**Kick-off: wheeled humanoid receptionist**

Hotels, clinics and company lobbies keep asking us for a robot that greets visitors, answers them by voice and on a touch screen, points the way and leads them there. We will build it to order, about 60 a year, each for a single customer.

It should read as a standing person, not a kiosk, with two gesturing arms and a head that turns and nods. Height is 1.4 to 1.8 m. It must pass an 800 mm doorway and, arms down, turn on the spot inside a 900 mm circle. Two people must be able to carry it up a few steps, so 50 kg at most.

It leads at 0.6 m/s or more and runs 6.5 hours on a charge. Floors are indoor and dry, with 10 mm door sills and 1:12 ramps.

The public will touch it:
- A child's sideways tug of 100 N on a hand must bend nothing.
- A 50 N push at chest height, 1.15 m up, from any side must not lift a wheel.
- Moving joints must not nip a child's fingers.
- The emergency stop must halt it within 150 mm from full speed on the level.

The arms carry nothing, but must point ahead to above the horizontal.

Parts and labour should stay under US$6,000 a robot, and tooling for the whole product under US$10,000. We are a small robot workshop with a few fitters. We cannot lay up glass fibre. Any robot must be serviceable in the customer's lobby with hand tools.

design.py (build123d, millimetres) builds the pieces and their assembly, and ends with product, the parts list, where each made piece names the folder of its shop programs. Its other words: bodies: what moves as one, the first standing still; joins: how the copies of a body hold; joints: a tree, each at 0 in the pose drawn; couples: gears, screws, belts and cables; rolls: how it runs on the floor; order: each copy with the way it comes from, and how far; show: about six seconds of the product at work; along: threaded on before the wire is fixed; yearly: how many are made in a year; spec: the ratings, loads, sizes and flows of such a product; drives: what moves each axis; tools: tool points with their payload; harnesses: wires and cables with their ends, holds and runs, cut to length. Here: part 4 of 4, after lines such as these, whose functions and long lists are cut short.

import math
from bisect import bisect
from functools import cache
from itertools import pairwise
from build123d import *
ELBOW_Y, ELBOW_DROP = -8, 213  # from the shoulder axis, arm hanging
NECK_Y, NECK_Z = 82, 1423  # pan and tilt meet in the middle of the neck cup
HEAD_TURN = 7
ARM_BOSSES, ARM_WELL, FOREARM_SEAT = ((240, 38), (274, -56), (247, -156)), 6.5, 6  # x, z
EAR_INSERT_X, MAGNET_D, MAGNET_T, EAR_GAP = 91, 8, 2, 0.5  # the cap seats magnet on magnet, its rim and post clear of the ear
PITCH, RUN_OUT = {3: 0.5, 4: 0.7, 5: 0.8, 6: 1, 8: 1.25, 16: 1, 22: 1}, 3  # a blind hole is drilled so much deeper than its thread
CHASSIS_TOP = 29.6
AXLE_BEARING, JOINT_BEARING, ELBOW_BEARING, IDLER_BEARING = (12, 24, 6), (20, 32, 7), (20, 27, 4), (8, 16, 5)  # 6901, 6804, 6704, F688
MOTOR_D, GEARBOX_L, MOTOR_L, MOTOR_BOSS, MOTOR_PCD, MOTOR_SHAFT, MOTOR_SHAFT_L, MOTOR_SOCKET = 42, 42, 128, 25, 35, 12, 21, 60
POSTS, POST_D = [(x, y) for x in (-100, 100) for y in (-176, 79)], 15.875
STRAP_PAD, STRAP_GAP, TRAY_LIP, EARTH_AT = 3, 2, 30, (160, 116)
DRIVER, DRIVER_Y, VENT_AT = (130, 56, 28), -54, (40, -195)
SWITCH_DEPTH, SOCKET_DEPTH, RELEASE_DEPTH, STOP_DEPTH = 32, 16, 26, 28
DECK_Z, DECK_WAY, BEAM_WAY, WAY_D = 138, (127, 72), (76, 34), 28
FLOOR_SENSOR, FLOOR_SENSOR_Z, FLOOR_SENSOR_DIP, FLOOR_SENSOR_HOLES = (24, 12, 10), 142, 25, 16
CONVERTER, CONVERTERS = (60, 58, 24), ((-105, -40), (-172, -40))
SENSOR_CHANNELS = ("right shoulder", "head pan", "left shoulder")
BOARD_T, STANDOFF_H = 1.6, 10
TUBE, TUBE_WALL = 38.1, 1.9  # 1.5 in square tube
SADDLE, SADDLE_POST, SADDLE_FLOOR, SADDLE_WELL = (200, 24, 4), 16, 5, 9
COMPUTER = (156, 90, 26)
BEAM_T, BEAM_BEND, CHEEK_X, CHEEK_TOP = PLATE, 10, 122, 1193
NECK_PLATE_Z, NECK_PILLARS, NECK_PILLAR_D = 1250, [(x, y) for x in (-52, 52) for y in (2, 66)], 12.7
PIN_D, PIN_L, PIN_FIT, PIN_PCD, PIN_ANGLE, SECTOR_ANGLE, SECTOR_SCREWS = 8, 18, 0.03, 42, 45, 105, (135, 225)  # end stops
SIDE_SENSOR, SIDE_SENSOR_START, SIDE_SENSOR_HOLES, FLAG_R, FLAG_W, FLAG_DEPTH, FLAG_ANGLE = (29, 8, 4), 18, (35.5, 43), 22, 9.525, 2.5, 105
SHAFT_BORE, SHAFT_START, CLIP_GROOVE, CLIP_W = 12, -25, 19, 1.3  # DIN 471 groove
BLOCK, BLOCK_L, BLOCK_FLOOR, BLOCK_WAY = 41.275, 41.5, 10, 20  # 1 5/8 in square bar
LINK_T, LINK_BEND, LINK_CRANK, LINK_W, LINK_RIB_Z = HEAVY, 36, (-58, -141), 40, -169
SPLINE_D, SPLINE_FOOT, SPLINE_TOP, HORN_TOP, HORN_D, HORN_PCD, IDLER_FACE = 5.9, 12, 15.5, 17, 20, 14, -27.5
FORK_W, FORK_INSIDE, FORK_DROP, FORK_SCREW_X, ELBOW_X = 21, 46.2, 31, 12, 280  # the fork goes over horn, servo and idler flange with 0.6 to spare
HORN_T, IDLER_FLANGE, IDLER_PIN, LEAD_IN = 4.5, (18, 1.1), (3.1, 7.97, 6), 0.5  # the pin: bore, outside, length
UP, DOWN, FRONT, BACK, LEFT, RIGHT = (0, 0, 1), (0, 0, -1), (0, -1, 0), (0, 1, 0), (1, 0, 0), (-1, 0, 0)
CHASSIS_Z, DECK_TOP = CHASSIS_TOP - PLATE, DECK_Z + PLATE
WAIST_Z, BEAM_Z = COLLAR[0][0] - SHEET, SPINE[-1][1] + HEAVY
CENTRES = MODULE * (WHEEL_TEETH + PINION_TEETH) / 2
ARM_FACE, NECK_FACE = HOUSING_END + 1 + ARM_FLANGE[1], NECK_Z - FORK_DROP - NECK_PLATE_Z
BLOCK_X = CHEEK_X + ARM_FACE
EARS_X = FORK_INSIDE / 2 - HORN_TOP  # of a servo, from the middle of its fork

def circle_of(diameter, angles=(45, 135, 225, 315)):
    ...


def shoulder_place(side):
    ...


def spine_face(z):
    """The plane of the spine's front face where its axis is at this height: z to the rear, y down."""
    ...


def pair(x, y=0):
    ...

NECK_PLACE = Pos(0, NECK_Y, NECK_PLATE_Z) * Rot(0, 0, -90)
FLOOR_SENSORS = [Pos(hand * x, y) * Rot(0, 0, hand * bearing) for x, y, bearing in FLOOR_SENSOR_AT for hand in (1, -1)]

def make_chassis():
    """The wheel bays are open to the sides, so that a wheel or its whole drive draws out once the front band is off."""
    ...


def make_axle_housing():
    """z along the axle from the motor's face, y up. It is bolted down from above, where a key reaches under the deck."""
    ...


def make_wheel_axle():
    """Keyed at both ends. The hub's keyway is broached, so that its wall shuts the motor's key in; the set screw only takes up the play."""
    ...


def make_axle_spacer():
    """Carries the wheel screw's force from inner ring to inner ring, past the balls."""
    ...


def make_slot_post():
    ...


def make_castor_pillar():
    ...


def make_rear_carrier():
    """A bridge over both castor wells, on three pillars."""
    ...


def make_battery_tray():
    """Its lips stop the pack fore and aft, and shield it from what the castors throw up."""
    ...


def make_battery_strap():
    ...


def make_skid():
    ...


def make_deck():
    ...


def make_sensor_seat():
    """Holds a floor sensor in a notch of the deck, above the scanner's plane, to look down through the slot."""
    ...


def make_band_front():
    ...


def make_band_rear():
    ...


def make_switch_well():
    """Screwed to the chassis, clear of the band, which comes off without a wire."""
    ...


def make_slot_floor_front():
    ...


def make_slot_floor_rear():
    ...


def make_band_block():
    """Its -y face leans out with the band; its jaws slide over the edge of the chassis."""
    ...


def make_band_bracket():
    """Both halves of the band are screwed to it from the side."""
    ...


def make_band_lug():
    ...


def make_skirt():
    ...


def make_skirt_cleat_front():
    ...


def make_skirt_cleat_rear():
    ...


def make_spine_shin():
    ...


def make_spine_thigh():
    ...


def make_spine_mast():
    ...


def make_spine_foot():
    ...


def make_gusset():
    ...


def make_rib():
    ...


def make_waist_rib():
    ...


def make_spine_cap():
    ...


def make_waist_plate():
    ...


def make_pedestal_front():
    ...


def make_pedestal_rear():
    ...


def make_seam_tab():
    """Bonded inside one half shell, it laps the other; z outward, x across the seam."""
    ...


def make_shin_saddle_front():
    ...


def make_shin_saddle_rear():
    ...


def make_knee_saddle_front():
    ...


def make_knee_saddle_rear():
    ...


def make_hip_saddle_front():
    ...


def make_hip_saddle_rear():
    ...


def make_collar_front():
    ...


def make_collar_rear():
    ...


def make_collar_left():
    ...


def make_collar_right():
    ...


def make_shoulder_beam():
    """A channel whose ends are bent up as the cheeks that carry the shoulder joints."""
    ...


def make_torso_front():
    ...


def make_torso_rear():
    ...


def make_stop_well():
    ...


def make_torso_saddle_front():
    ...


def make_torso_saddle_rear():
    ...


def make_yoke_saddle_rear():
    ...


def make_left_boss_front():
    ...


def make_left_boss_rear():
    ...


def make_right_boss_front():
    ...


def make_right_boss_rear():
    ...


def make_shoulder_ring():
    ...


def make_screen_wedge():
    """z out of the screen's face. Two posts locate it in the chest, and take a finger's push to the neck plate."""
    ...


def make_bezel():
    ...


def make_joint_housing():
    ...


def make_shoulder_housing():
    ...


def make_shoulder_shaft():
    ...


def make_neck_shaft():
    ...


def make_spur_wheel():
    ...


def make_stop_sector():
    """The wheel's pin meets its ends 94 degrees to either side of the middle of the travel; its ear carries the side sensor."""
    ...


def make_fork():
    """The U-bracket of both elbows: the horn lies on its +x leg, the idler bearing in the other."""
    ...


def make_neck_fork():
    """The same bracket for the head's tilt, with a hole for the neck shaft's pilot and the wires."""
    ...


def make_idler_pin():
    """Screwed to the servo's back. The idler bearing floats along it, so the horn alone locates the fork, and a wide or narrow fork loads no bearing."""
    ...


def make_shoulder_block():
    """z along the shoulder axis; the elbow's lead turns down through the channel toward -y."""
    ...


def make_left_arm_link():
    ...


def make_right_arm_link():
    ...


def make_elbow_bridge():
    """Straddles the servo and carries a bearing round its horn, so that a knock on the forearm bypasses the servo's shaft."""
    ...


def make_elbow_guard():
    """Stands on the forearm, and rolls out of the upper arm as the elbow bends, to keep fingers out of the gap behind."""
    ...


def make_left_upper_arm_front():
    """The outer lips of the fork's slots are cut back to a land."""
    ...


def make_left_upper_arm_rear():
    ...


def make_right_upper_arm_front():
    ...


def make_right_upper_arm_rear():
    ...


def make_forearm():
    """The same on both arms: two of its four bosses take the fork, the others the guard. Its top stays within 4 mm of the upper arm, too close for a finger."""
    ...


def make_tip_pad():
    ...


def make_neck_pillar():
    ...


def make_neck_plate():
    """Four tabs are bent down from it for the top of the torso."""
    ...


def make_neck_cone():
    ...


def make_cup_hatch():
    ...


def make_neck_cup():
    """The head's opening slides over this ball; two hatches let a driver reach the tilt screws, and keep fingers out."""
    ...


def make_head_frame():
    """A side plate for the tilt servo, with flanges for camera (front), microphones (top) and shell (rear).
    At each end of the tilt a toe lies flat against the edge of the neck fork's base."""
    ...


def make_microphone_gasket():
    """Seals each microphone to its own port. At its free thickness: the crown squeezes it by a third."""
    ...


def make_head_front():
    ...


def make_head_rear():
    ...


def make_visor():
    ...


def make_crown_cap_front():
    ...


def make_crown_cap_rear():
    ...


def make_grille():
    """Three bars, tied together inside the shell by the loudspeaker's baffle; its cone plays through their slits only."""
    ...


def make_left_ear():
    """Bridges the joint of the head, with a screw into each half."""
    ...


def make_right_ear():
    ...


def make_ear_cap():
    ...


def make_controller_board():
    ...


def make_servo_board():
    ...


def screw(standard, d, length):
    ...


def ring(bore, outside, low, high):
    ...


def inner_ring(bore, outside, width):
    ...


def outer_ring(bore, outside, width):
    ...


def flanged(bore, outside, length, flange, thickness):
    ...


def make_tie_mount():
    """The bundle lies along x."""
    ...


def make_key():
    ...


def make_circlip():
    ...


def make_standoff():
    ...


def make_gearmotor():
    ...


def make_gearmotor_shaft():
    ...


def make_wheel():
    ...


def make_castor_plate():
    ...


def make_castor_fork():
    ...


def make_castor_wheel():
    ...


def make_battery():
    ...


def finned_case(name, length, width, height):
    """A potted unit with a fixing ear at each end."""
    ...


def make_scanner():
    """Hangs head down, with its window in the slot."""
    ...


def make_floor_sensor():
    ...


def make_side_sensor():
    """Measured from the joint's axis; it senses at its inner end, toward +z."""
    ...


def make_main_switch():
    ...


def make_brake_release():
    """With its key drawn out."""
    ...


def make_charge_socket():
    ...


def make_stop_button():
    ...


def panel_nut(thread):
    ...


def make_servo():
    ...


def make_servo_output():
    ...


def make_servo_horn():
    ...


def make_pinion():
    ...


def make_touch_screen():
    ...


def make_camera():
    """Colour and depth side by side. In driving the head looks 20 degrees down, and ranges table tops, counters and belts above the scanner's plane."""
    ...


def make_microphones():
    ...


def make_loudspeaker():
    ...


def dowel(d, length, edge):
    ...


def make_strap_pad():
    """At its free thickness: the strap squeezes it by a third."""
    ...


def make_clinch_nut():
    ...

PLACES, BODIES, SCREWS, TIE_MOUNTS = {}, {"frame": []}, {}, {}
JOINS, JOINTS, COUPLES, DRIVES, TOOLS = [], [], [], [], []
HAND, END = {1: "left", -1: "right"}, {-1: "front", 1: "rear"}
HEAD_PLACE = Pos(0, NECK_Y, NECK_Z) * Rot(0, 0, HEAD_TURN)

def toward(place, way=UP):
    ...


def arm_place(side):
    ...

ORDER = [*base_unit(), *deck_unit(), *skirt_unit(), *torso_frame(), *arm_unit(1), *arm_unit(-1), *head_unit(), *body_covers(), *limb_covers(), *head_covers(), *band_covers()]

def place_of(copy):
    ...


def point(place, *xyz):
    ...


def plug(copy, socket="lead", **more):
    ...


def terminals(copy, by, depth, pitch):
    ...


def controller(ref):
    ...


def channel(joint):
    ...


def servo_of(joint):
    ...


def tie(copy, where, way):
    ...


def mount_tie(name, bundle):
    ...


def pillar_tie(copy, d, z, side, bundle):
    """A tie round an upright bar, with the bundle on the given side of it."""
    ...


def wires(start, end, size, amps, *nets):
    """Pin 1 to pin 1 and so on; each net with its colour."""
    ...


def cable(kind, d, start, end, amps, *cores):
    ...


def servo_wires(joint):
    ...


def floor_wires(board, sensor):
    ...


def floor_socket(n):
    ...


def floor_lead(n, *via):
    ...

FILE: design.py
def base_harnesses():
    x, y = DECK_WAY
    return [
        *[{"name": f"{hand.title()} motor", "after": "Wheel driver-1",
           "ends": {"driver": plug("Wheel driver-1", hand, keyed="reaches its own side only"), "motor": plug(f"Gearmotor-{n}")}, "runs": [["driver", 50, "motor"]],
           "wires": [[f"{hand} {net}", f"driver.{pin}", f"motor.{pin}", f"AWG{20 if pin < 4 else 26} silicone {colour}", 3.8 if pin < 4 else 0.2]
                     for pin, (net, colour) in enumerate(MOTOR_LEADS, 1)]} for n, hand in enumerate(HAND.values(), 1)],
        {"name": "Supply", "after": "Controller board-1",
         "ends": {"battery": plug("Battery-1", "power"), "switch": terminals("Main switch-1", "spade 6.3", SWITCH_DEPTH, 10), "inlet": controller("J1"),
                  "feed": controller("J2"), "serial": controller("J5"), "driver": plug("Wheel driver-1", "power"), "control": plug("Wheel driver-1", "control"),
                  "pack": plug("Battery-1", "charge"), "socket": terminals("Charge socket-1", "solder", SOCKET_DEPTH, 6), "charging": controller("J8"),
                  "brakes": controller("J9"), "release": terminals("Brake release-1", "solder", RELEASE_DEPTH, 6),
                  "left": plug("Gearmotor-1", "brake", keyed="in parallel: either serves"), "right": plug("Gearmotor-2", "brake", keyed="in parallel: either serves"),
                  "earth": {"on": "Chassis-1", "by": "ring M4", "at": [*EARTH_AT, CHASSIS_TOP], "out": FRONT, "row": UP}},
         "holds": {"post": pillar_tie("Slot post-4", POST_D, 98, LEFT, 12.5), "floor": mount_tie("brakes", 4), "drives": mount_tie("drives", 7), "side": mount_tie("side", 7),
                   "fan": {"at": [x - 12, y - 16, 198], "along": [-0.1, -0.8, 0.6]}},
         "runs": [{"via": ["post", 110, [x - 4, y + 2, DECK_TOP], "fan"], "cover": "braid"}, ["battery", 125, [165, 70, 80], "post"], ["pack", 130, [165, 70, 66], "post"],
                  ["switch", 95, "post"], ["socket", 130, "post"], {"via": ["release", 125, [165, 82, 72], "post"], "cover": "sleeve"},  # past the tray's lip
                  ["left", 50, "floor", 120, "drives", 105, "side", 148, [165, 80, 50], "post"],
                  ["right", 80, "floor"], ["driver", 80, "drives"], ["control", 90, "drives"], ["earth", 100, "post"],
                  ["fan", 52, "inlet"], ["fan", 50, "feed"], ["fan", 70, "serial"], ["fan", 75, "charging"], ["fan", 85, "brakes"]],
         "wires": [["GND", "battery.1", "inlet.1", "AWG14 silicone black", 13], ["PACK", "battery.2", "switch.1", "AWG14 silicone red", 13],
                   ["+24V", "switch.2", "inlet.2", "AWG14 silicone red", 13], *wires("feed", "driver", "AWG16 silicone", 7, "GND black", "+24V_WHEELS red"),
                   ["GND", "charging.1", "earth.1", "AWG16 silicone green-yellow", 0], ["GND", "charging.2", "pack.1", "AWG16 silicone black", 3],
                   ["GND", "charging.3", "socket.1", "AWG18 silicone black", 3], ["CHARGE", "charging.4", "pack.2", "AWG16 silicone red", 3],
                   ["CHARGER", "charging.5", "socket.2", "AWG18 silicone red", 3],
                   *wires("brakes", "left", "AWG24 silicone", 0.2, "BRAKE+ orange", "BRAKE- brown"),
                   ["BRAKE+", "brakes.3", "right.1", "AWG24 silicone orange", 0.2], ["BRAKE-", "brakes.4", "right.2", "AWG24 silicone brown", 0.2],
                   ["STOP_B", "brakes.5", "release.1", "AWG24 silicone red", 0.4], ["RELEASE", "brakes.6", "release.2", "AWG24 silicone violet", 0.4],
                   *wires("serial", "control", "AWG24 silicone", 0.01, "GND black", "WHEEL_TX yellow", "WHEEL_RX green")]},
        {"name": "Scanner", "after": "Controller board-1", "ends": {"board": controller("J6"), "scanner": plug("Scanner-1")}, "holds": {"deck": mount_tie("scanner", 3)},
         "runs": [{"via": ["scanner", 55, "deck", 75, "board"], "cover": "twisted"}],
         "wires": wires("board", "scanner", "AWG26 PTFE", 0.3, "+5V red", "SCAN_TX yellow", "SCAN_RX green", "GND black")},
        floor_lead(1, 60, "left", 65), floor_lead(2, 110, "right", 148, "across", 75),
        {"name": "Rear floor sensors", "after": "Controller board-1", "holds": {name: mount_tie(name, 4) for name in ("tail", "back", "quarter", "flank")},
         "ends": {"left": plug("Floor sensor-3"), "right": plug("Floor sensor-4"), "left socket": floor_socket(3), "right socket": floor_socket(4)},
         "runs": [{"via": via, "cover": "twisted"} for via in (["right", 80, "tail", 132, "back", 110, "quarter", 125, "flank", 85, "right socket"],
                                                               ["left", 90, "quarter"], ["flank", 70, "left socket"])],
         "wires": [wire for hand in HAND.values() for wire in floor_wires(f"{hand} socket", hand)]},
        {"name": "Converters", "after": "Controller board-1",
         "ends": {"board": controller("J3"), "servos": plug("Converter-1", "in", keyed="by length"), "computer": plug("Converter-2", "in", keyed="by length")},
         "holds": {"feed": mount_tie("feed", 6), "fork": mount_tie("fork", 6)},
         "runs": [["board", 110, [66, -50, 185], "feed", 98, "fork", 46, "servos"], ["fork", 120, "computer"]],
         "wires": [["+24V_COMPUTER", "board.1", "computer.1", "AWG18 silicone orange", 1], ["GND", "board.2", "computer.2", "AWG18 silicone black", 1],
                   ["GND", "board.3", "servos.2", "AWG18 silicone black", 4], ["+24V_SERVOS", "board.4", "servos.1", "AWG18 silicone red", 4]]},
    ]


def spine_harness():
    """Tied to the back of the spine before the skirt goes on; its upper plugs wait for their units."""
    faces = {f"z{z}": (tube, spine_face(z).location) for tube, heights in SPINE_TIES.items() for z in heights}
    ties = {name: tie(f"Spine {tube}-1", point(face, 0, 0, TUBE + 5), toward(face, FRONT)) for name, (tube, face) in faces.items()}
    foot, *_, waist, chest = ties
    bush, trunk = [-BEAM_WAY[0], BEAM_WAY[1], BEAM_Z], [foot]
    for below, above in pairwise(ties):  # it lies flat along each tube, clear of the rear shell, and has slack only over the mitres
        trunk += [math.ceil(math.dist(ties[below]["at"], ties[above]["at"])) + 2 * (ties[below]["tie"] != ties[above]["tie"]), above]
    return {"name": "Spine", "after": "Controller board-1",
            "ends": {"servo supply": plug("Converter-1", "out", keyed="by length"), "computer supply": plug("Converter-2", "out", keyed="by length"),
                     "loop": controller("J4"), "link": controller("J7"), "power": plug("Computer-1", "power"), "base": plug("Computer-1", "base"),
                     "bus": plug("Computer-1", "bus"), "stop": plug("Stop button-1"),
                     "inlet": {"board": "Servo board-1", "ref": "J1"}, "buffer": {"board": "Servo board-1", "ref": "J2"}},
            "holds": ties | {"deck": mount_tie("rails", 6), "beam": mount_tie("stop", 3), "join": {"at": [bush[0], bush[1], BEAM_Z - 22], "along": UP},
                             "pillar": pillar_tie("Neck pillar-2", NECK_PILLAR_D, 1128, RIGHT, 6)},
            "runs": [["servo supply", 80, "deck", 145, foot], ["computer supply", 130, "deck"], ["loop", 140, [40, 2, 200], foot], ["link", 150, [45, -8, 200], foot],
                     {"via": trunk, "cover": "braid"},
                     [waist, 105, "power"], [waist, 120, "base"],
                     {"via": [chest, 112, [0, 95, 1028], "beam"], "cover": "sleeve"}, ["beam", 145, "stop"],  # round the edge of the beam's flange
                     [chest, 100, "join", 85, bush, "pillar", 75, "inlet"], ["bus", 75, "join"], ["pillar", 95, "buffer"]],
            "wires": [["+12V_SERVOS", "servo supply.2", "inlet.1", "AWG16 silicone red", 7], ["GND", "servo supply.1", "inlet.2", "AWG16 silicone black", 7],
                      *wires("computer supply", "power", "AWG20 silicone", 1.6, "GND black", "+12V_COMPUTER orange"),
                      *wires("loop", "stop", "AWG24 silicone", 0.5, "+24V_LOGIC yellow", "STOP_A yellow", "+24V_LOGIC violet", "STOP_B violet"),
                      *wires("bus", "buffer", "AWG26 silicone", 0.01, "GND black", "BUS_TX white", "BUS_RX green", "SIDE_1 blue", "SIDE_2 grey", "SIDE_3 brown")],
            "cables": [cable("5x0.08 screened cable", 3.8, "link", "base", 0.01, "GND brown", "BASE_TX white", "BASE_RX green", "SCAN_TX yellow", "SCAN_RX grey")]}


def servo_lead(joint, after, holds, *via):
    return {"name": joint.capitalize(), "after": after, "ends": {"board": channel(joint), "servo": plug(servo_of(joint))}, "holds": holds,
            "runs": [{"via": ["board", *via, "servo"], "cover": "twisted"}], "wires": servo_wires(joint)}


def sensor_lead(n, joint, pillar, *via):
    place, k = place_of(f"Side sensor-{n}"), SENSOR_CHANNELS.index(joint)
    lead = {"on": f"Side sensor-{n}", "by": "lead", "at": point(place, SIDE_SENSOR_START + SIDE_SENSOR[0], 0, SIDE_SENSOR[2] / 2), "out": toward(place, LEFT)}
    return {"name": f"{joint.capitalize()} sensor", "after": "@neck", "ends": {"board": {"board": "Servo board-1", "ref": f"J{k + 9}", "keyed": "by length"}, "sensor": lead},
            "holds": {"pillar": pillar}, "runs": [["board", *via, "sensor"]],
            "cables": [cable("3x0.08 cable", 2.4, "board", "sensor", 0.01, "+12V_SENSORS brown", f"SIDE_{k + 1} black", "GND blue")]}


def arm_harnesses(side):
    """The shoulder's lead goes over the cheek; the elbow's twists along the hollow shaft."""
    hand, arm, (front, rear) = HAND[side], arm_place(side), (f"Neck pillar-{n + side}" for n in (2, 3))
    top, low = Vector(side * (BLOCK_X + BLOCK_L - 2.3), ELBOW_Y, LINK_CRANK[0]), Vector(side * (ELBOW_X + EARS_X - LINK_T - 2.3), ELBOW_Y, LINK_CRANK[1])
    link = {name: tie(f"{hand.title()} arm link-1", point(arm, *(top + (low - top) * part)), toward(arm, tuple((low - top).normalized())))
            for name, part in (("upper", 0.15), ("lower", 0.7))}
    shaft = [point(shoulder_place(side), 0, 0, z) for z in (SHAFT_START - 5, ARM_FACE + BLOCK_FLOOR)]
    return [servo_lead(f"{hand} shoulder", "@neck", {"pillar": pillar_tie(rear, NECK_PILLAR_D, 1173, FRONT, 4)}, 80, "pillar", 125, [side * (CHEEK_X + BEAM_T / 2), 58, CHEEK_TOP + 12]),
            servo_lead(f"{hand} elbow", f"@{hand} forearm", {"pillar": pillar_tie(front, NECK_PILLAR_D, 1132, BACK, 4)} | link,
                       55, "pillar", 271, *shaft, point(arm, side * 240, 0, -22), "upper", 51, "lower", 69),
            sensor_lead(1 if side > 0 else 2, f"{hand} shoulder", pillar_tie(front, NECK_PILLAR_D, 1178, (-side, 0, 0), 3), 100, "pillar", 140,
                        [side * 50, -12, 1208], [side * 90, -45, 1180])]


def head_harness():
    """Twists along the neck shaft, and passes behind the tilt servo in a loop."""
    usb = ("+5V red", "D- white", "D+ green", "GND black")  # a 90 ohm pair under a screen, which is crimped in with GND
    bush = [*BEAM_WAY, BEAM_Z]
    neck = [point(NECK_PLACE, 0, 0, z) for z in (SHAFT_START - 8, NECK_FACE)] + [point(HEAD_PLACE, 0, 24, 0)]
    units = {"camera": "Camera-1", "microphones": "Microphone array-1", "loudspeaker": "Loudspeaker-1"}
    return {"name": "Head", "after": "@head frame",
            "ends": {"board": channel("head tilt"), "servo": plug(servo_of("head tilt"))}
            | {name: plug(copy) for name, copy in units.items()} | {f"{name} port": plug("Computer-1", name) for name in units},
            "holds": {"join": {"at": [*BEAM_WAY, BEAM_Z - 22], "along": UP}, "pillar": pillar_tie("Neck pillar-4", NECK_PILLAR_D, 1146, RIGHT, 6), "head": mount_tie("head", 6)},
            "runs": [*([f"{name} port", 80, "join"] for name in units), ["join", 110, bush, "pillar"],
                     ["board", 75, "pillar"], ["pillar", 368, *neck, "head"], ["head", 80, point(HEAD_PLACE, -8, 4, 76), "servo"],
                     ["head", 140, point(HEAD_PLACE, -12, -50, 122), "camera"], ["head", 145, point(HEAD_PLACE, -36, 14, 152), "microphones"], ["head", 105, "loudspeaker"]],
            "wires": [*servo_wires("head tilt"), *wires("loudspeaker port", "loudspeaker", "AWG26 silicone", 0.6, "SOUND+ blue", "SOUND- grey")],
            "cables": [cable("thin screened flex USB cable", 2.4, f"{name} port", name, amps, *(f"{name}_{core}" for core in usb))
                       for name, amps in (("camera", 0.4), ("microphones", 0.2))]}


# Rails   +24V: battery 25.9 V 20 Ah, fused 20 A, by silicone wire rated 29 A through the main switch to the controller board (Supply)
#         +24V_WHEELS: stop relays, 15 A fuse, silicone wire rated 21 A, to the wheel driver (Supply), which feeds both motors and reads their Hall sensors (Left and Right motor)
#         +12V_SERVOS: stop relays, 7.5 A fuse, Converter-1, 10 A, to the servo board (Converters, Spine); each servo has a 3 A fuse there, and its own lead
#         +12V_COMPUTER: 2 A fuse, Converter-2, 1.6 A (Converters, Spine); the computer feeds and reads screen (Screen), camera, microphones and loudspeaker (Head)
#         +5V: on the controller board, 2 A, for the microcontroller, the scanner (Scanner) and the floor sensors (Floor sensor 1 and 2, Rear floor sensors)
# Signals the servos' encoders answer on their bus, and the side sensors beside it; base and scanner talk to the computer through the screened cable (Spine)
# Stop    each of the button's two contacts breaks the coil feed of its own 30 A relay (Spine): either cuts wheels and servos, and the computer stays on
#         stop category 1: the driver ramps down at 1.7 m/s2 from 0.65 m/s at most, which keeps the castors on the floor; the relays are opened at standstill,
#         and drop by themselves when their capacitors run out, after about 0.45 s; they close after a precharge, and are watched for a welded contact
# Brakes  fed through the first stop relay and a 1 A fuse (Supply); the key switch lifts them for pushing, and holds the drives off
#         the key is fed through main switch and stop button, and is read by the microcontroller: each of the three puts the brakes back on
# Charge  29.4 V 3 A, through a diode on the controller board to the pack's own port, fused 5 A (Supply): the open pins are dead, and a live charger holds the drives off
#         both plugs of the pack share one minus behind its protection, so the board's ground bridges neither of its switches
MOTOR_LEADS = (("U", "yellow"), ("V", "green"), ("W", "blue"), ("Hall +5V", "red"), ("Hall A", "yellow"), ("Hall B", "green"), ("Hall C", "blue"), ("Hall GND", "black"))
SPINE_TIES = {"shin": (230, 370, 498), "thigh": (623, 743, 863), "mast": (934, 1020)}
HARNESSES = [
    *base_harnesses(), spine_harness(), *arm_harnesses(1), *arm_harnesses(-1), head_harness(),
    servo_lead("head pan", "@neck", {"pillar": pillar_tie("Neck pillar-3", NECK_PILLAR_D, 1193, BACK, 4)}, 110, "pillar", 100, [48, NECK_Y - CENTRES, NECK_PLATE_Z]),
    sensor_lead(3, "head pan", pillar_tie("Neck pillar-2", NECK_PILLAR_D, 1188, BACK, 3), 105, "pillar", 125, [-28, 135, 1228]),
    {"name": "Screen", "after": "@neck", "ends": {"computer": plug("Computer-1", "screen"), "screen": plug("Touch screen-1")},
     "holds": {"pillar": pillar_tie("Neck pillar-1", NECK_PILLAR_D, 1163, FRONT, 4)}, "runs": [["computer", 115, "pillar", 120, "screen"]],
     "cables": [{"kind": "USB cable", "d": 3.8, "from": "computer", "to": "screen", "amps": 0.8}]},
]

# ---------------------------------------------------------------- materials and bought units
STEEL, SHAFT_STEEL, FREE_STEEL, ALU, ALU_SHEET = "mild steel S235", "steel C45", "free-cutting steel 11SMnPb30", "aluminium 6061-T6", "aluminium 5052-H32"
GREY, BLUE, BLACK = "#bdbdba paint", "#2f73c4 paint", "black paint"
MADE = (
    ("ABS", GREY, ("Band front", "Band rear", "Skirt", "Pedestal front", "Pedestal rear", "Torso front", "Torso rear", "Slot floor front", "Slot floor rear")),
    ("resin", GREY, ("Head front", "Head rear")),  # tough, ABS-like resin
    ("PA12", GREY, ("Left boss front", "Left boss rear", "Right boss front", "Right boss rear", "Left upper arm front", "Left upper arm rear",
                    "Right upper arm front", "Right upper arm rear", "Forearm", "Neck cone", "Left ear", "Right ear",
                    "Collar front", "Collar rear", "Collar left", "Collar right", "Screen wedge", "Stop well", "Switch well", "Elbow guard")),
    ("PA12", "black plastic", ("Sensor seat",)),
    ("PA12", BLUE, ("Shoulder ring", "Neck cup", "Cup hatch", "Crown cap front", "Crown cap rear", "Grille", "Ear cap")),
    ("PA12", "#14568c paint", ("Tip pad",)),
    ("acrylic", "#2f73c4 tinted plastic", ("Visor",)),  # see-through tinted cast sheet, formed on a polished tool: the camera looks through it
    ("foam", "black rubber", ("Microphone gasket",)),  # closed-cell, self-adhesive
    ("PETG", "grey plastic", ("Band block", "Band lug", "Seam tab", "Skirt cleat front", "Skirt cleat rear", "Yoke saddle rear",
                              *(f"{name} saddle {end}" for name in ("Shin", "Knee", "Hip", "Torso") for end in END.values()))),
    (STEEL, BLACK, ("Chassis", "Spine foot", "Spine shin", "Spine thigh", "Spine mast", "Gusset", "Rib", "Waist rib", "Spine cap")),
    (STEEL, "zinc steel", ("Rear carrier", "Battery strap", "Band bracket")),
    ("structural steel S355", "zinc steel", ("Neck plate", "Fork", "Neck fork", "Stop sector", "Head frame")),  # S355MC, the cold-forming grade that bends at r = t
    (FREE_STEEL, "zinc steel", ("Slot post", "Castor pillar", "Idler pin")),
    (SHAFT_STEEL, "blackened steel", ("Wheel axle", "Axle spacer", "Shoulder shaft", "Neck shaft", "Spur wheel")),
    (ALU, "aluminium", ("Axle housing", "Joint housing", "Shoulder housing", "Shoulder block", "Neck pillar", "Elbow bridge", "Left arm link", "Right arm link")),
    (ALU_SHEET, GREY, ("Bezel",)),
    (ALU_SHEET, "aluminium", ("Deck", "Battery tray", "Waist plate", "Shoulder beam")),
    ("acetal (POM)", "white plastic", ("Skid",)),
    ("FR4", "green plastic", ("Controller board", "Servo board")),
)


def threads(d, points, start, end, male=False):
    return [{"male": male, "d": d, "pitch": PITCH[d], "from": [x, y, start], "to": [x, y, end]} for x, y in points]


def bought(name, material, finish, grams, tapped=()):
    return {"bought": name, "material": material, "finish": finish, "grams": grams, **({"threads": tapped} if tapped else {})}


GEARMOTOR = "brushless planetary gear motor 42 mm, 24 V 60 W, 3000 rpm, 25:1, keyed 12 mm shaft, Hall sensors, spring-applied brake 0.08 N m"
SERVO = "serial bus servo, standard size, 12 V, 3 N m stall, metal gears, multi-turn magnetic encoder, rear pivot"  # set to give way at 1 N m
CASTOR, IDLER, MIDDLE = "swivel castor with solid rubber wheel 75 x 25, 77 x 67 plate, 60 kg", "flanged ball bearing F688ZZ 8 x 16 x 5", [(0, 0)]
THIN_BEARING = "ball bearing 6704ZZ 20 x 27 x 4"
BOUGHT = {
    "Gearmotor": bought(GEARMOTOR, "steel", "blackened steel", 1200, threads(4, circle_of(MOTOR_PCD), 0, -8)),
    "Gearmotor shaft": bought(GEARMOTOR, "steel C45", "steel", 12),
    "Drive wheel": bought("drive wheel 110 x 30, rubber tread on aluminium, bore 12 with keyway", "rubber", "grey rubber", 380),
    "Castor plate": bought(CASTOR, "zinc steel", "zinc steel", 153),
    "Castor fork": bought(CASTOR, "zinc steel", "zinc steel", 194),
    "Castor wheel": bought(CASTOR, "rubber", "grey rubber", 92),
    "Wheel washer": bought("large washer ISO 7093 M5 x 15", "steel", "zinc steel", 1.5),
    "Key": bought("parallel key DIN 6885 A 4 x 4 x 16", "steel C45", "steel", 2),
    "Circlip": bought("external circlip DIN 471 20 x 1.2", "spring steel", "blackened steel", 1.3) | {"flexible": True},
    "Axle bearing outer ring": {"bought": "BEARING 6901"},
    "Axle bearing inner ring": {"bought": "BEARING 6901"},
    "Joint bearing outer ring": {"bought": "BEARING 6804"},
    "Joint bearing inner ring": {"bought": "BEARING 6804"},
    "Idler bearing outer ring": bought(IDLER, "steel", "steel", 3.1),
    "Idler bearing inner ring": bought(IDLER, "steel", "steel", 1.4),
    "Elbow bearing outer ring": bought(THIN_BEARING, "steel", "steel", 3.8),
    "Elbow bearing inner ring": bought(THIN_BEARING, "steel", "steel", 2.1),
    "Wheel pin": {"bought": "ISO2338 8x18"},
    "Washer M8": {"bought": "ISO7089 M8"},
    "Strap pad": bought("self-adhesive EPDM sponge strip 20 x 3", "foam", "black rubber", 2),
    "Magnet": bought("neodymium disc magnet 8 x 2, N42", "steel", "chrome", 0.8),
    "Blanking plug 9": bought("rubber blanking plug for a 9 mm hole", "rubber", "#bdbdba plastic", 0.3),
    "Blanking plug 6.5": bought("rubber blanking plug for a 6.5 mm hole", "rubber", "#bdbdba plastic", 0.2),
    "Threaded insert": {"bought": "INSERT M4x6"},
    "Clinch nut": {"bought": "CLINCH M4"},
    "Standoff": bought("hexagon standoff M3 x 10, male-female, short stud", "brass", "brass", 2, threads(3, MIDDLE, 0, -3, True) + threads(3, MIDDLE, STANDOFF_H, 3)),
    "Cable bush": bought("nylon push-in cable bush for a 28 mm hole", "pa6", "black plastic", 1.5),  # it grips by sprung ribs
    "Shaft grommet": bought("nylon push-in cable bush for a 12 mm hole", "pa6", "black plastic", 0.3),  # it grips by sprung ribs
    "Tie mount": bought("self-adhesive cable tie mount 12.5 x 12.5", "pa6", "white plastic", 0.3),
    "Servo": bought(SERVO, "aluminium", "black plastic", 68, threads(3, MIDDLE, IDLER_FACE, IDLER_FACE + 6)),
    "Servo output": bought(SERVO, "steel", "steel", 2, threads(3, MIDDLE, SPLINE_TOP, SPLINE_TOP - 7)),
    "Servo horn": bought("round servo horn, turned, 20 h7 x 4.5, 25-tooth spline", "aluminium", "aluminium", 3.3, threads(3, circle_of(HORN_PCD), HORN_TOP, HORN_TOP - HORN_T)),
    "Pinion": bought("servo pinion, module 1, 20 teeth, 25-tooth spline", "brass", "brass", 24),
    "Battery": bought("lithium-ion battery pack 25.9 V 20 Ah with common-port protection, thermistor, XT60 outlet fused 20 A and XT30 charge port fused 5 A", "pvc", "#24486e plastic", 3500),
    "Wheel driver": bought("dual brushless motor driver 24 V, 2 x 5 A, 10 A peak, Hall inputs, current limit, serial control", "aluminium", "black paint", 260),
    "Converter": bought("potted DC-DC converter 24 V to 12 V 10 A", "aluminium", "aluminium", 170),
    "Scanner": bought("360 degree laser scanner, 25 m, 5 V 1.5 W, serial", "pc", "black plastic", 46),
    "Floor sensor": bought("time-of-flight distance sensor, 8 x 8 zones, 60 degrees, 5 V 0.4 W, I2C with address switch", "abs", "black plastic", 4,
                           threads(3, pair(FLOOR_SENSOR_HOLES / 2), 0, 5)),
    "Side sensor": bought("flat inductive proximity sensor 8 x 4, range 1.5 mm, 12 V 0.1 W, NPN, with lead", "pa6", "black plastic", 3),
    "Computer": bought("fanless Android computer 12 V 12 W with audio amplifier", "aluminium", "black paint", 420),
    "Touch screen": bought("8.5 inch touch screen, USB-C video and touch, 5 V 4 W", "glass", "#382224 plastic", 240),
    "Camera": bought("USB colour and depth camera module 1280 x 720, time of flight 0.2 to 3 m, 72 x 55 degrees, 5 V 2 W", "abs", "black plastic", 32,
                     threads(3, [(0, -10), (0, 10)], 0, 6)),
    "Microphone array": bought("USB four-microphone array with rubber boot, 5 V 0.5 W", "abs", "black plastic", 20),
    "Loudspeaker": bought("speech loudspeaker in a sealed 40 mm can, with rim seal, 8 ohm, 3 W", "abs", "black plastic", 36),
    "Stop button": bought("emergency stop button 22 mm, 30 mm head, short body, twist release, 2 NC", "pa6", "red plastic", 30,
                          threads(22, MIDDLE, 0, -13, True)),
    "Main switch": bought("latching push switch 22 mm, 36 V 20 A", "stainless steel", "stainless steel", 35, threads(22, MIDDLE, 0, -13, True)),
    "Brake release": bought("key switch 16 mm, off-on, key free only when off, 36 V 2 A", "zinc", "chrome", 22, threads(16, MIDDLE, 0, -13, True)),
    "Charge socket": bought("GX16 two-pin panel socket, 5 A", "zinc", "chrome", 11, threads(16, MIDDLE, 0, -13, True)),
    "Switch nut": bought("panel nut M22 x 1", "brass", "chrome", 4, threads(22, MIDDLE, 0, -3)),
    "Socket nut": bought("panel nut M16 x 1", "brass", "chrome", 3, threads(16, MIDDLE, 0, -3)),
}


def copies(name, piece):
    return [place * piece for place in PLACES[name]]


if __name__ == "__main__":
    assembly = Compound(children=[
        *copies("Chassis", make_chassis()),  # Chassis
        *copies("Axle housing", make_axle_housing()),  # Axle housing
        *copies("Wheel axle", make_wheel_axle()),  # Wheel axle
        *copies("Axle spacer", make_axle_spacer()),  # Axle spacer
        *copies("Castor pillar", make_castor_pillar()),  # Castor pillar
        *copies("Rear carrier", make_rear_carrier()),  # Rear carrier
        *copies("Skid", make_skid()),  # Skid
        *copies("Band bracket", make_band_bracket()),  # Band bracket
        *copies("Battery tray", make_battery_tray()),  # Battery tray
        *copies("Battery strap", make_battery_strap()),  # Battery strap
        *copies("Slot post", make_slot_post()),  # Slot post
        *copies("Spine shin", make_spine_shin()),  # Spine shin
        *copies("Spine thigh", make_spine_thigh()),  # Spine thigh
        *copies("Spine mast", make_spine_mast()),  # Spine mast
        *copies("Gusset", make_gusset()),  # Gusset
        *copies("Spine foot", make_spine_foot()),  # Spine foot
        *copies("Rib", make_rib()),  # Rib
        *copies("Waist rib", make_waist_rib()),  # Waist rib
        *copies("Spine cap", make_spine_cap()),  # Spine cap
        *copies("Deck", make_deck()),  # Deck
        *copies("Sensor seat", make_sensor_seat()),  # Sensor seat
        *copies("Controller board", make_controller_board()),  # Controller board
        *copies("Skirt", make_skirt()),  # Skirt
        *copies("Skirt cleat front", make_skirt_cleat_front()),  # Skirt cleat front
        *copies("Skirt cleat rear", make_skirt_cleat_rear()),  # Skirt cleat rear

        *copies("Waist plate", make_waist_plate()),  # Waist plate
        *copies("Shoulder beam", make_shoulder_beam()),  # Shoulder beam
        *copies("Servo board", make_servo_board()),  # Servo board
        *copies("Joint housing", make_joint_housing()),  # Joint housing
        *copies("Shoulder housing", make_shoulder_housing()),  # Shoulder housing
        *copies("Shoulder ring", make_shoulder_ring()),  # Shoulder ring
        *copies("Stop sector", make_stop_sector()),  # Stop sector
        *copies("Shoulder shaft", make_shoulder_shaft()),  # Shoulder shaft
        *copies("Spur wheel", make_spur_wheel()),  # Spur wheel
        *copies("Neck plate", make_neck_plate()),  # Neck plate
        *copies("Neck shaft", make_neck_shaft()),  # Neck shaft
        *copies("Neck pillar", make_neck_pillar()),  # Neck pillar
        *copies("Neck cone", make_neck_cone()),  # Neck cone
        *copies("Neck cup", make_neck_cup()),  # Neck cup
        *copies("Fork", make_fork()),  # Fork
        *copies("Neck fork", make_neck_fork()),  # Neck fork
        *copies("Idler pin", make_idler_pin()),  # Idler pin
        *copies("Elbow bridge", make_elbow_bridge()),  # Elbow bridge
        *copies("Elbow guard", make_elbow_guard()),  # Elbow guard
        *copies("Forearm", make_forearm()),  # Forearm
        *copies("Tip pad", make_tip_pad()),  # Tip pad
        *copies("Shoulder block", make_shoulder_block()),  # Shoulder block
        *copies("Left arm link", make_left_arm_link()),  # Left arm link
        *copies("Right arm link", make_right_arm_link()),  # Right arm link
        *copies("Head frame", make_head_frame()),  # Head frame
        *copies("Microphone gasket", make_microphone_gasket()),  # Microphone gasket
        *copies("Cup hatch", make_cup_hatch()),  # Cup hatch
        *copies("Torso front", make_torso_front()),  # Torso front
        *copies("Screen wedge", make_screen_wedge()),  # Screen wedge
        *copies("Bezel", make_bezel()),  # Bezel
        *copies("Left boss front", make_left_boss_front()),  # Left boss front
        *copies("Right boss front", make_right_boss_front()),  # Right boss front
        *copies("Torso saddle front", make_torso_saddle_front()),  # Torso saddle front
        *copies("Torso rear", make_torso_rear()),  # Torso rear
        *copies("Stop well", make_stop_well()),  # Stop well
        *copies("Left boss rear", make_left_boss_rear()),  # Left boss rear
        *copies("Right boss rear", make_right_boss_rear()),  # Right boss rear
        *copies("Torso saddle rear", make_torso_saddle_rear()),  # Torso saddle rear
        *copies("Yoke saddle rear", make_yoke_saddle_rear()),  # Yoke saddle rear
        *copies("Seam tab", make_seam_tab()),  # Seam tab
        *copies("Collar front", make_collar_front()),  # Collar front
        *copies("Collar rear", make_collar_rear()),  # Collar rear
        *copies("Collar left", make_collar_left()),  # Collar left
        *copies("Collar right", make_collar_right()),  # Collar right
        *copies("Pedestal front", make_pedestal_front()),  # Pedestal front
        *copies("Shin saddle front", make_shin_saddle_front()),  # Shin saddle front
        *copies("Knee saddle front", make_knee_saddle_front()),  # Knee saddle front
        *copies("Hip saddle front", make_hip_saddle_front()),  # Hip saddle front
        *copies("Pedestal rear", make_pedestal_rear()),  # Pedestal rear
        *copies("Shin saddle rear", make_shin_saddle_rear()),  # Shin saddle rear
        *copies("Knee saddle rear", make_knee_saddle_rear()),  # Knee saddle rear
        *copies("Hip saddle rear", make_hip_saddle_rear()),  # Hip saddle rear
        *copies("Left upper arm front", make_left_upper_arm_front()),  # Left upper arm front
        *copies("Left upper arm rear", make_left_upper_arm_rear()),  # Left upper arm rear
        *copies("Right upper arm front", make_right_upper_arm_front()),  # Right upper arm front
        *copies("Right upper arm rear", make_right_upper_arm_rear()),  # Right upper arm rear
        *copies("Head rear", make_head_rear()),  # Head rear
        *copies("Grille", make_grille()),  # Grille
        *copies("Crown cap rear", make_crown_cap_rear()),  # Crown cap rear
        *copies("Head front", make_head_front()),  # Head front
        *copies("Visor", make_visor()),  # Visor
        *copies("Crown cap front", make_crown_cap_front()),  # Crown cap front
        *copies("Left ear", make_left_ear()),  # Left ear
        *copies("Ear cap", make_ear_cap()),  # Ear cap
        *copies("Right ear", make_right_ear()),  # Right ear
        *copies("Band front", make_band_front()),  # Band front
        *copies("Band block", make_band_block()),  # Band block
        *copies("Band lug", make_band_lug()),  # Band lug
        *copies("Slot floor front", make_slot_floor_front()),  # Slot floor front
        *copies("Band rear", make_band_rear()),  # Band rear
        *copies("Switch well", make_switch_well()),  # Switch well
        *copies("Slot floor rear", make_slot_floor_rear()),  # Slot floor rear
        *copies("Gearmotor", make_gearmotor()),  # Gearmotor
        *copies("Gearmotor shaft", make_gearmotor_shaft()),  # Gearmotor shaft
        *copies("Axle bearing outer ring", outer_ring(*AXLE_BEARING)),  # Axle bearing outer ring
        *copies("Axle bearing inner ring", inner_ring(*AXLE_BEARING)),  # Axle bearing inner ring
        *copies("Key", make_key()),  # Key
        *copies("Drive wheel", make_wheel()),  # Drive wheel
        *copies("Wheel washer", ring(5.3, 15, 0, 1.2)),  # Wheel washer
        *copies("Castor plate", make_castor_plate()),  # Castor plate
        *copies("Castor fork", make_castor_fork()),  # Castor fork
        *copies("Castor wheel", make_castor_wheel()),  # Castor wheel
        *copies("Battery", make_battery()),  # Battery
        *copies("Strap pad", make_strap_pad()),  # Strap pad
        *copies("Wheel driver", finned_case("Wheel driver", *DRIVER)),  # Wheel driver
        *copies("Washer M8", ring(8.4, 16, 0, 1.6)),  # Washer M8
        *copies("Scanner", make_scanner()),  # Scanner
        *copies("Floor sensor", make_floor_sensor()),  # Floor sensor
        *copies("Side sensor", make_side_sensor()),  # Side sensor
        *copies("Converter", finned_case("Converter", *CONVERTER)),  # Converter
        *copies("Cable bush", flanged(WAY_D - 3, WAY_D, 9, WAY_D + 3, 1.5)),  # Cable bush
        *copies("Tie mount", make_tie_mount()),  # Tie mount
        *copies("Standoff", make_standoff()),  # Standoff
        *copies("Threaded insert", ring(4, 5, -6, 0)),  # Threaded insert
        *copies("Computer", finned_case("Computer", *COMPUTER)),  # Computer
        *copies("Clinch nut", make_clinch_nut()),  # Clinch nut
        *copies("Servo", make_servo()),  # Servo
        *copies("Servo output", make_servo_output()),  # Servo output
        *copies("Joint bearing outer ring", outer_ring(*JOINT_BEARING)),  # Joint bearing outer ring
        *copies("Joint bearing inner ring", inner_ring(*JOINT_BEARING)),  # Joint bearing inner ring
        *copies("Wheel pin", dowel(PIN_D, PIN_L, 0.8)),  # Wheel pin
        *copies("Circlip", make_circlip()),  # Circlip
        *copies("Shaft grommet", flanged(SHAFT_BORE - 1.2, SHAFT_BORE, 8, SHAFT_BORE + 1.2, 1)),  # Shaft grommet
        *copies("Pinion", make_pinion()),  # Pinion
        *copies("Servo horn", make_servo_horn()),  # Servo horn
        *copies("Idler bearing outer ring", flanged(10.9, *IDLER_BEARING[1:], *IDLER_FLANGE)),  # Idler bearing outer ring
        *copies("Idler bearing inner ring", inner_ring(*IDLER_BEARING)),  # Idler bearing inner ring
        *copies("Elbow bearing outer ring", outer_ring(*ELBOW_BEARING)),  # Elbow bearing outer ring
        *copies("Elbow bearing inner ring", inner_ring(*ELBOW_BEARING)),  # Elbow bearing inner ring
        *copies("Loudspeaker", make_loudspeaker()),  # Loudspeaker
        *copies("Camera", make_camera()),  # Camera
        *copies("Microphone array", make_microphones()),  # Microphone array
        *copies("Touch screen", make_touch_screen()),  # Touch screen
        *copies("Stop button", make_stop_button()),  # Stop button
        *copies("Switch nut", panel_nut(22)),  # Switch nut
        *copies("Blanking plug 9", dowel(SADDLE_WELL + 0.4, 4, 0.2)),  # Blanking plug 9
        *copies("Blanking plug 6.5", dowel(ARM_WELL + 0.4, 4, 0.2)),  # Blanking plug 6.5
        *copies("Magnet", dowel(MAGNET_D, MAGNET_T, 0.1)),  # Magnet
        *copies("Main switch", make_main_switch()),  # Main switch
        *copies("Brake release", make_brake_release()),  # Brake release
        *copies("Charge socket", make_charge_socket()),  # Charge socket
        *copies("Socket nut", panel_nut(16)),  # Socket nut
        *copies("Button screw M3x10", screw("ISO7380", 3, 10)),  # Button screw M3x10
        *copies("Button screw M3x12", screw("ISO7380", 3, 12)),  # Button screw M3x12
        *copies("Button screw M3x14", screw("ISO7380", 3, 14)),  # Button screw M3x14
        *copies("Button screw M3x6", screw("ISO7380", 3, 6)),  # Button screw M3x6
        *copies("Button screw M3x8", screw("ISO7380", 3, 8)),  # Button screw M3x8
        *copies("Button screw M4x10", screw("ISO7380", 4, 10)),  # Button screw M4x10
        *copies("Button screw M4x12", screw("ISO7380", 4, 12)),  # Button screw M4x12
        *copies("Button screw M4x16", screw("ISO7380", 4, 16)),  # Button screw M4x16
        *copies("Button screw M4x20", screw("ISO7380", 4, 20)),  # Button screw M4x20
        *copies("Button screw M4x6", screw("ISO7380", 4, 6)),  # Button screw M4x6
        *copies("Button screw M4x8", screw("ISO7380", 4, 8)),  # Button screw M4x8
        *copies("Button screw M5x10", screw("ISO7380", 5, 10)),  # Button screw M5x10
        *copies("Button screw M5x12", screw("ISO7380", 5, 12)),  # Button screw M5x12
        *copies("Button screw M5x16", screw("ISO7380", 5, 16)),  # Button screw M5x16
        *copies("Button screw M6x16", screw("ISO7380", 6, 16)),  # Button screw M6x16
        *copies("Button screw M8x10", screw("ISO7380", 8, 10)),  # Button screw M8x10
        *copies("Button screw M8x16", screw("ISO7380", 8, 16)),  # Button screw M8x16
        *copies("Button screw M8x20", screw("ISO7380", 8, 20)),  # Button screw M8x20
        *copies("Cap screw M4x50", screw("ISO4762", 4, 50)),  # Cap screw M4x50
        *copies("Cap screw M4x55", screw("ISO4762", 4, 55)),  # Cap screw M4x55
        *copies("Cap screw M5x60", screw("ISO4762", 5, 60)),  # Cap screw M5x60
        *copies("Cap screw M6x16", screw("ISO4762", 6, 16)),  # Cap screw M6x16
        *copies("Set screw M6x5", screw("ISO4026", 6, 5)),  # Set screw M6x5
        *copies("Tapping screw 2.9x9.5", screw("TAPPING", 2.9, 9.5)),  # Tapping screw 2.9x9.5
        *copies("Tapping screw 2.9x13", screw("TAPPING", 2.9, 13)),  # Tapping screw 2.9x13
        *copies("Tapping screw 3.5x13", screw("TAPPING", 3.5, 13)),  # Tapping screw 3.5x13
        *copies("Tapping screw 3.5x16", screw("TAPPING", 3.5, 16)),  # Tapping screw 3.5x16
    ])

product = {
    "name": "XENA humanoid reception robot",
    "yearly": 60,
    "pieces": {name: {"folder": name.lower().replace(" ", "_"), "material": material, "finish": finish} for material, finish, names in MADE for name in names} | BOUGHT | SCREWS,
    "bodies": BODIES,
    "joins": JOINS,
    "joints": JOINTS,
    "couples": COUPLES,
    "drives": DRIVES,
    "tools": TOOLS,
    "rolls": {"along": FRONT, "wheels": [["left wheel", "Drive wheel-1"], ["right wheel", "Drive wheel-2"],
                                         ["left castor wheel", "Castor wheel-1"], ["right castor wheel", "Castor wheel-2"]]},
    "harnesses": HARNESSES,
    "order": ORDER,
    "show": [
        {"move": {"roll": 300, "right shoulder": -35, "head pan": -HEAD_TURN}, "seconds": 1.2},
        {"move": {"head tilt": 18, "left elbow": 70, "right elbow": 70}, "seconds": 0.9},
        {"move": {"head tilt": -8, "right shoulder": 60, "right elbow": 85, "left elbow": 10}, "seconds": 1.6},
        {"move": {"right elbow": 35}, "seconds": 0.6},
        {"move": {"head pan": 60, "head tilt": 0, "left shoulder": 75, "left elbow": 0, "right shoulder": -30, "right elbow": 20}, "seconds": 1.5},
        {"move": {"roll": 0, "head pan": 0, "left shoulder": 0, "right shoulder": 0, "right elbow": 0}, "seconds": 1.3},
    ],
    "spec": {"grams": 42000, "size": [632, None, 1623], "volts": 25.9, "watts": 72, "run_hours": 6.5,
             "loads": [{"on": "Forearm-1", "newtons": 100, "way": LEFT, "at": TOOLS[0]["at"]}]},  # a child tugs at a hand
}
